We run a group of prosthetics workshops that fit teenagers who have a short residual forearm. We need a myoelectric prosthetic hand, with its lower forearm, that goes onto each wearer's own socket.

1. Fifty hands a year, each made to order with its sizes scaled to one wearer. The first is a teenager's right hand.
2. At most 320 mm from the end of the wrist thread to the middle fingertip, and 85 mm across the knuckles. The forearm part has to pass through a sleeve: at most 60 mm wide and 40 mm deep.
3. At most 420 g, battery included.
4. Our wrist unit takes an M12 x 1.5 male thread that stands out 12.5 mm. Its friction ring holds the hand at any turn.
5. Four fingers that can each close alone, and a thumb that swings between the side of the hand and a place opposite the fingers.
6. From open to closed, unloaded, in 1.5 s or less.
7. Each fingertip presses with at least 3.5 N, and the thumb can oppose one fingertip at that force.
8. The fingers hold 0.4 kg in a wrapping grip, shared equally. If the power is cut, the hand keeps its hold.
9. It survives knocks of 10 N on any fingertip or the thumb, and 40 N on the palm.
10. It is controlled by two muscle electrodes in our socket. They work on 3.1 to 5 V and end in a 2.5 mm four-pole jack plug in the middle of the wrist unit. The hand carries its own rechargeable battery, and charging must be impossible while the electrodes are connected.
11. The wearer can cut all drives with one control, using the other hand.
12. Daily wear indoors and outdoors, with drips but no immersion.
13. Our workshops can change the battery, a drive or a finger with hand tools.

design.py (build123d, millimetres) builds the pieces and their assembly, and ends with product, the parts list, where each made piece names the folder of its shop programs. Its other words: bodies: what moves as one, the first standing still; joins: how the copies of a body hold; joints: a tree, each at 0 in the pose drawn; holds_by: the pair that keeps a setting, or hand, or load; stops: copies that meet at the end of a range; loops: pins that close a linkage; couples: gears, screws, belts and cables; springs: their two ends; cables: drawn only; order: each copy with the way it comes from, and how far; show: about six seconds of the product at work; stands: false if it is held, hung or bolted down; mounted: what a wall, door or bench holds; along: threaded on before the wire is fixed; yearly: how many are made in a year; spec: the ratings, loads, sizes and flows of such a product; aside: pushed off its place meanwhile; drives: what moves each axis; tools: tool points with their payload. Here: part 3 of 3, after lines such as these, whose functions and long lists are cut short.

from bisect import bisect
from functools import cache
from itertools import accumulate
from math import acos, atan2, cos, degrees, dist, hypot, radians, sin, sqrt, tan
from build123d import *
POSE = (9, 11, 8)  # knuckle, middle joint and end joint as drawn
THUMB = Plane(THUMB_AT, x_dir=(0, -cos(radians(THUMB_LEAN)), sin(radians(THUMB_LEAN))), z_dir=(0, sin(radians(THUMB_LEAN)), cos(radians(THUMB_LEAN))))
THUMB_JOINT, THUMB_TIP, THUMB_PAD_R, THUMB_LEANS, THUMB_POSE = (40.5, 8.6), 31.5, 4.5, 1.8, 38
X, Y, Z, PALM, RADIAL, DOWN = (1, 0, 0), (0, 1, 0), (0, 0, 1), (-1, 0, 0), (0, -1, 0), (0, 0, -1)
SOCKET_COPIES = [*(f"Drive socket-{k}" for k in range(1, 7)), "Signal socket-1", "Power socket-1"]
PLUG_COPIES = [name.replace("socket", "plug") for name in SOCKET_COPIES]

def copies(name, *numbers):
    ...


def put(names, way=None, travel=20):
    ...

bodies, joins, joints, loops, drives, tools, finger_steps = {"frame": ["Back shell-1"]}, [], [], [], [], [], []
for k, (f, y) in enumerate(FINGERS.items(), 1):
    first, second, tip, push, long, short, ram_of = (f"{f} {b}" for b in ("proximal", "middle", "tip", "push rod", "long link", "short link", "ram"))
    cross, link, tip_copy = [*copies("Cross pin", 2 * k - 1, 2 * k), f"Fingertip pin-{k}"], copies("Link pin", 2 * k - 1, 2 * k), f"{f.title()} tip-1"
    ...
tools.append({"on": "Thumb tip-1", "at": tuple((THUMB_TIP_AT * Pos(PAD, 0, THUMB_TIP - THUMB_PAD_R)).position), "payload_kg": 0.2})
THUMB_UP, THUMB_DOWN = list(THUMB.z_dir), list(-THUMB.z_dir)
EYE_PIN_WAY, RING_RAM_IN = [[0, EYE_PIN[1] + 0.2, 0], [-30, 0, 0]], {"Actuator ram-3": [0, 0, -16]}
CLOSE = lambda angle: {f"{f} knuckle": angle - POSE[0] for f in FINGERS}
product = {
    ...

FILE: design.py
    "order": [
        # Each lead comes with its plugs on and is laid in from the palm side. Switch, battery socket and power plug come as one harness.
        put("Back shell-1"),
        {"put": ["Main switch-1", "Switch knob-1"], "path": [[0, -5.6, 0], [-25, 0, 0]]}, put("Battery socket-1", PALM, 30),
        {"group": "stud", "steps": [put("Stud-1"), put("Electrode socket-1", Z, 40), put("Disc spring-1", DOWN, 35)]},
        put("@stud", PALM, 35),
        {"group": "board", "steps": [put("Controller board-1"), put(SOCKET_COPIES, PALM)]},
        put("@board", PALM, 40), put(copies("Board screw", 1, 2), PALM, 40),
        # The screws of the spool, the pinion and the cover go in with a thread locker that plastics bear; the wrist unit jams the collar.
        {"group": "tendon servo", "steps": [put(["Servo-2", "Servo output-2"]), put("Spool-1", DOWN)]},
        {"group": "thumb", "steps": [put("Thumb-1"), put("Thumb link-1", THUMB_UP), put("Thumb pin-1", PALM), put("Return spring-1", THUMB_UP),
                                     put("Thumb tip-1", list(THUMB.x_dir)), put("Hinge pin-5", PALM), put("Thumb pin-2", X)]},
        # The tendon comes knotted in the link and threaded through its tube. With the thumb on, it is drawn taut and the spool's screw clamps it.
        {"group": "thumb drive", "steps": [put("Thumb block-1"), put("@tendon servo", X), put(copies("Servo screw", 3, 4), Z), put("@thumb", THUMB_DOWN, 25),
                                           put("Spool washer-1", DOWN), put("Spool screw-1", DOWN),
                                           put(["Servo-1", "Servo output-1"], X), put(copies("Servo screw", 1, 2), THUMB_DOWN),
                                           put("Pinion-1", THUMB_DOWN), put("Pinion screw-1", THUMB_DOWN)]},
        put("@thumb drive", PALM, 45), put(copies("Mounting screw", 3, 4), PALM, 40), put("Thumb pivot-1", THUMB_DOWN),
        {"group": "bed", "steps": [put("Bed-1"), put("Battery pad-1", PALM, 30), *[put([f"Actuator-{k}", f"Actuator ram-{k}"], PALM, 30) for k in range(1, 5)],
                                   put(copies("Foot pin", 1, 2), RADIAL), put(copies("Foot pin", 3, 4), Y)]},
        put("@bed", PALM, 45), put(copies("Mounting screw", 1, 2), PALM, 40),
        {**put(PLUG_COPIES[:-1], PALM, 35), "aside": RING_RAM_IN},
        *finger_steps,
        put("@middle", PALM, 45), {"put": ["Eye pin-2"], "path": EYE_PIN_WAY, "aside": RING_RAM_IN},
        put("@ring", PALM, 45), {"put": ["Eye pin-3"], "path": EYE_PIN_WAY}, put("Power plug-1", PALM, 35),
        put("@index", PALM, 45), put("Eye pin-1", RADIAL), put("@little", PALM, 45), put("Eye pin-4", Y),
        put("Knuckle shaft-1", RADIAL, 80),
        put("Battery-1", PALM, 35), put("Battery plug-1", PALM, 25),
        {"group": "cover", "steps": [put("Palm cover-1"), put(copies("Insert", 1, 2, 3, 4), X)]},
        put("@cover", PALM, 45), put(copies("Cover screw", 1, 2, 3, 4), X, 30), put("Collar-1", DOWN, 30),
    ],
    "show": [
        {"move": {**CLOSE(0), "thumb end joint": -THUMB_POSE}, "seconds": 0.7},
        {"move": {**CLOSE(42), "thumb swing": 46, "thumb end joint": 0}, "seconds": 1},
        {"move": {**CLOSE(72), "thumb swing": 82}, "seconds": 1},
        {"move": {**CLOSE(42), "thumb swing": 0, "thumb end joint": 32}, "seconds": 0.9},
        {"move": {**CLOSE(90), "index knuckle": -POSE[0]}, "seconds": 1},
        {"move": {**CLOSE(POSE[0]), "thumb end joint": 0}, "seconds": 1.2},
    ],
    # The loads are knocks: 10 N on a fingertip or the thumb, and 40 N on the palm.
    "spec": {"grams": 380, "volts": 7.4, "mates": [["Stud-1", "M12x1.5"]],
             "loads": [*({"on": tool["on"], "newtons": 10, "way": way, "at": tool["at"]}
                         for tool, way in (*((tool, X) for tool in tools[:4]), (tools[0], PALM), (tools[3], PALM), (tools[1], Y), (tools[4], PALM))),
                       {"on": "Palm cover-1", "newtons": 40, "way": X, "at": (-13, 0, 170)}]},
    "stands": False,
    "mounted": ["Stud-1"],
}
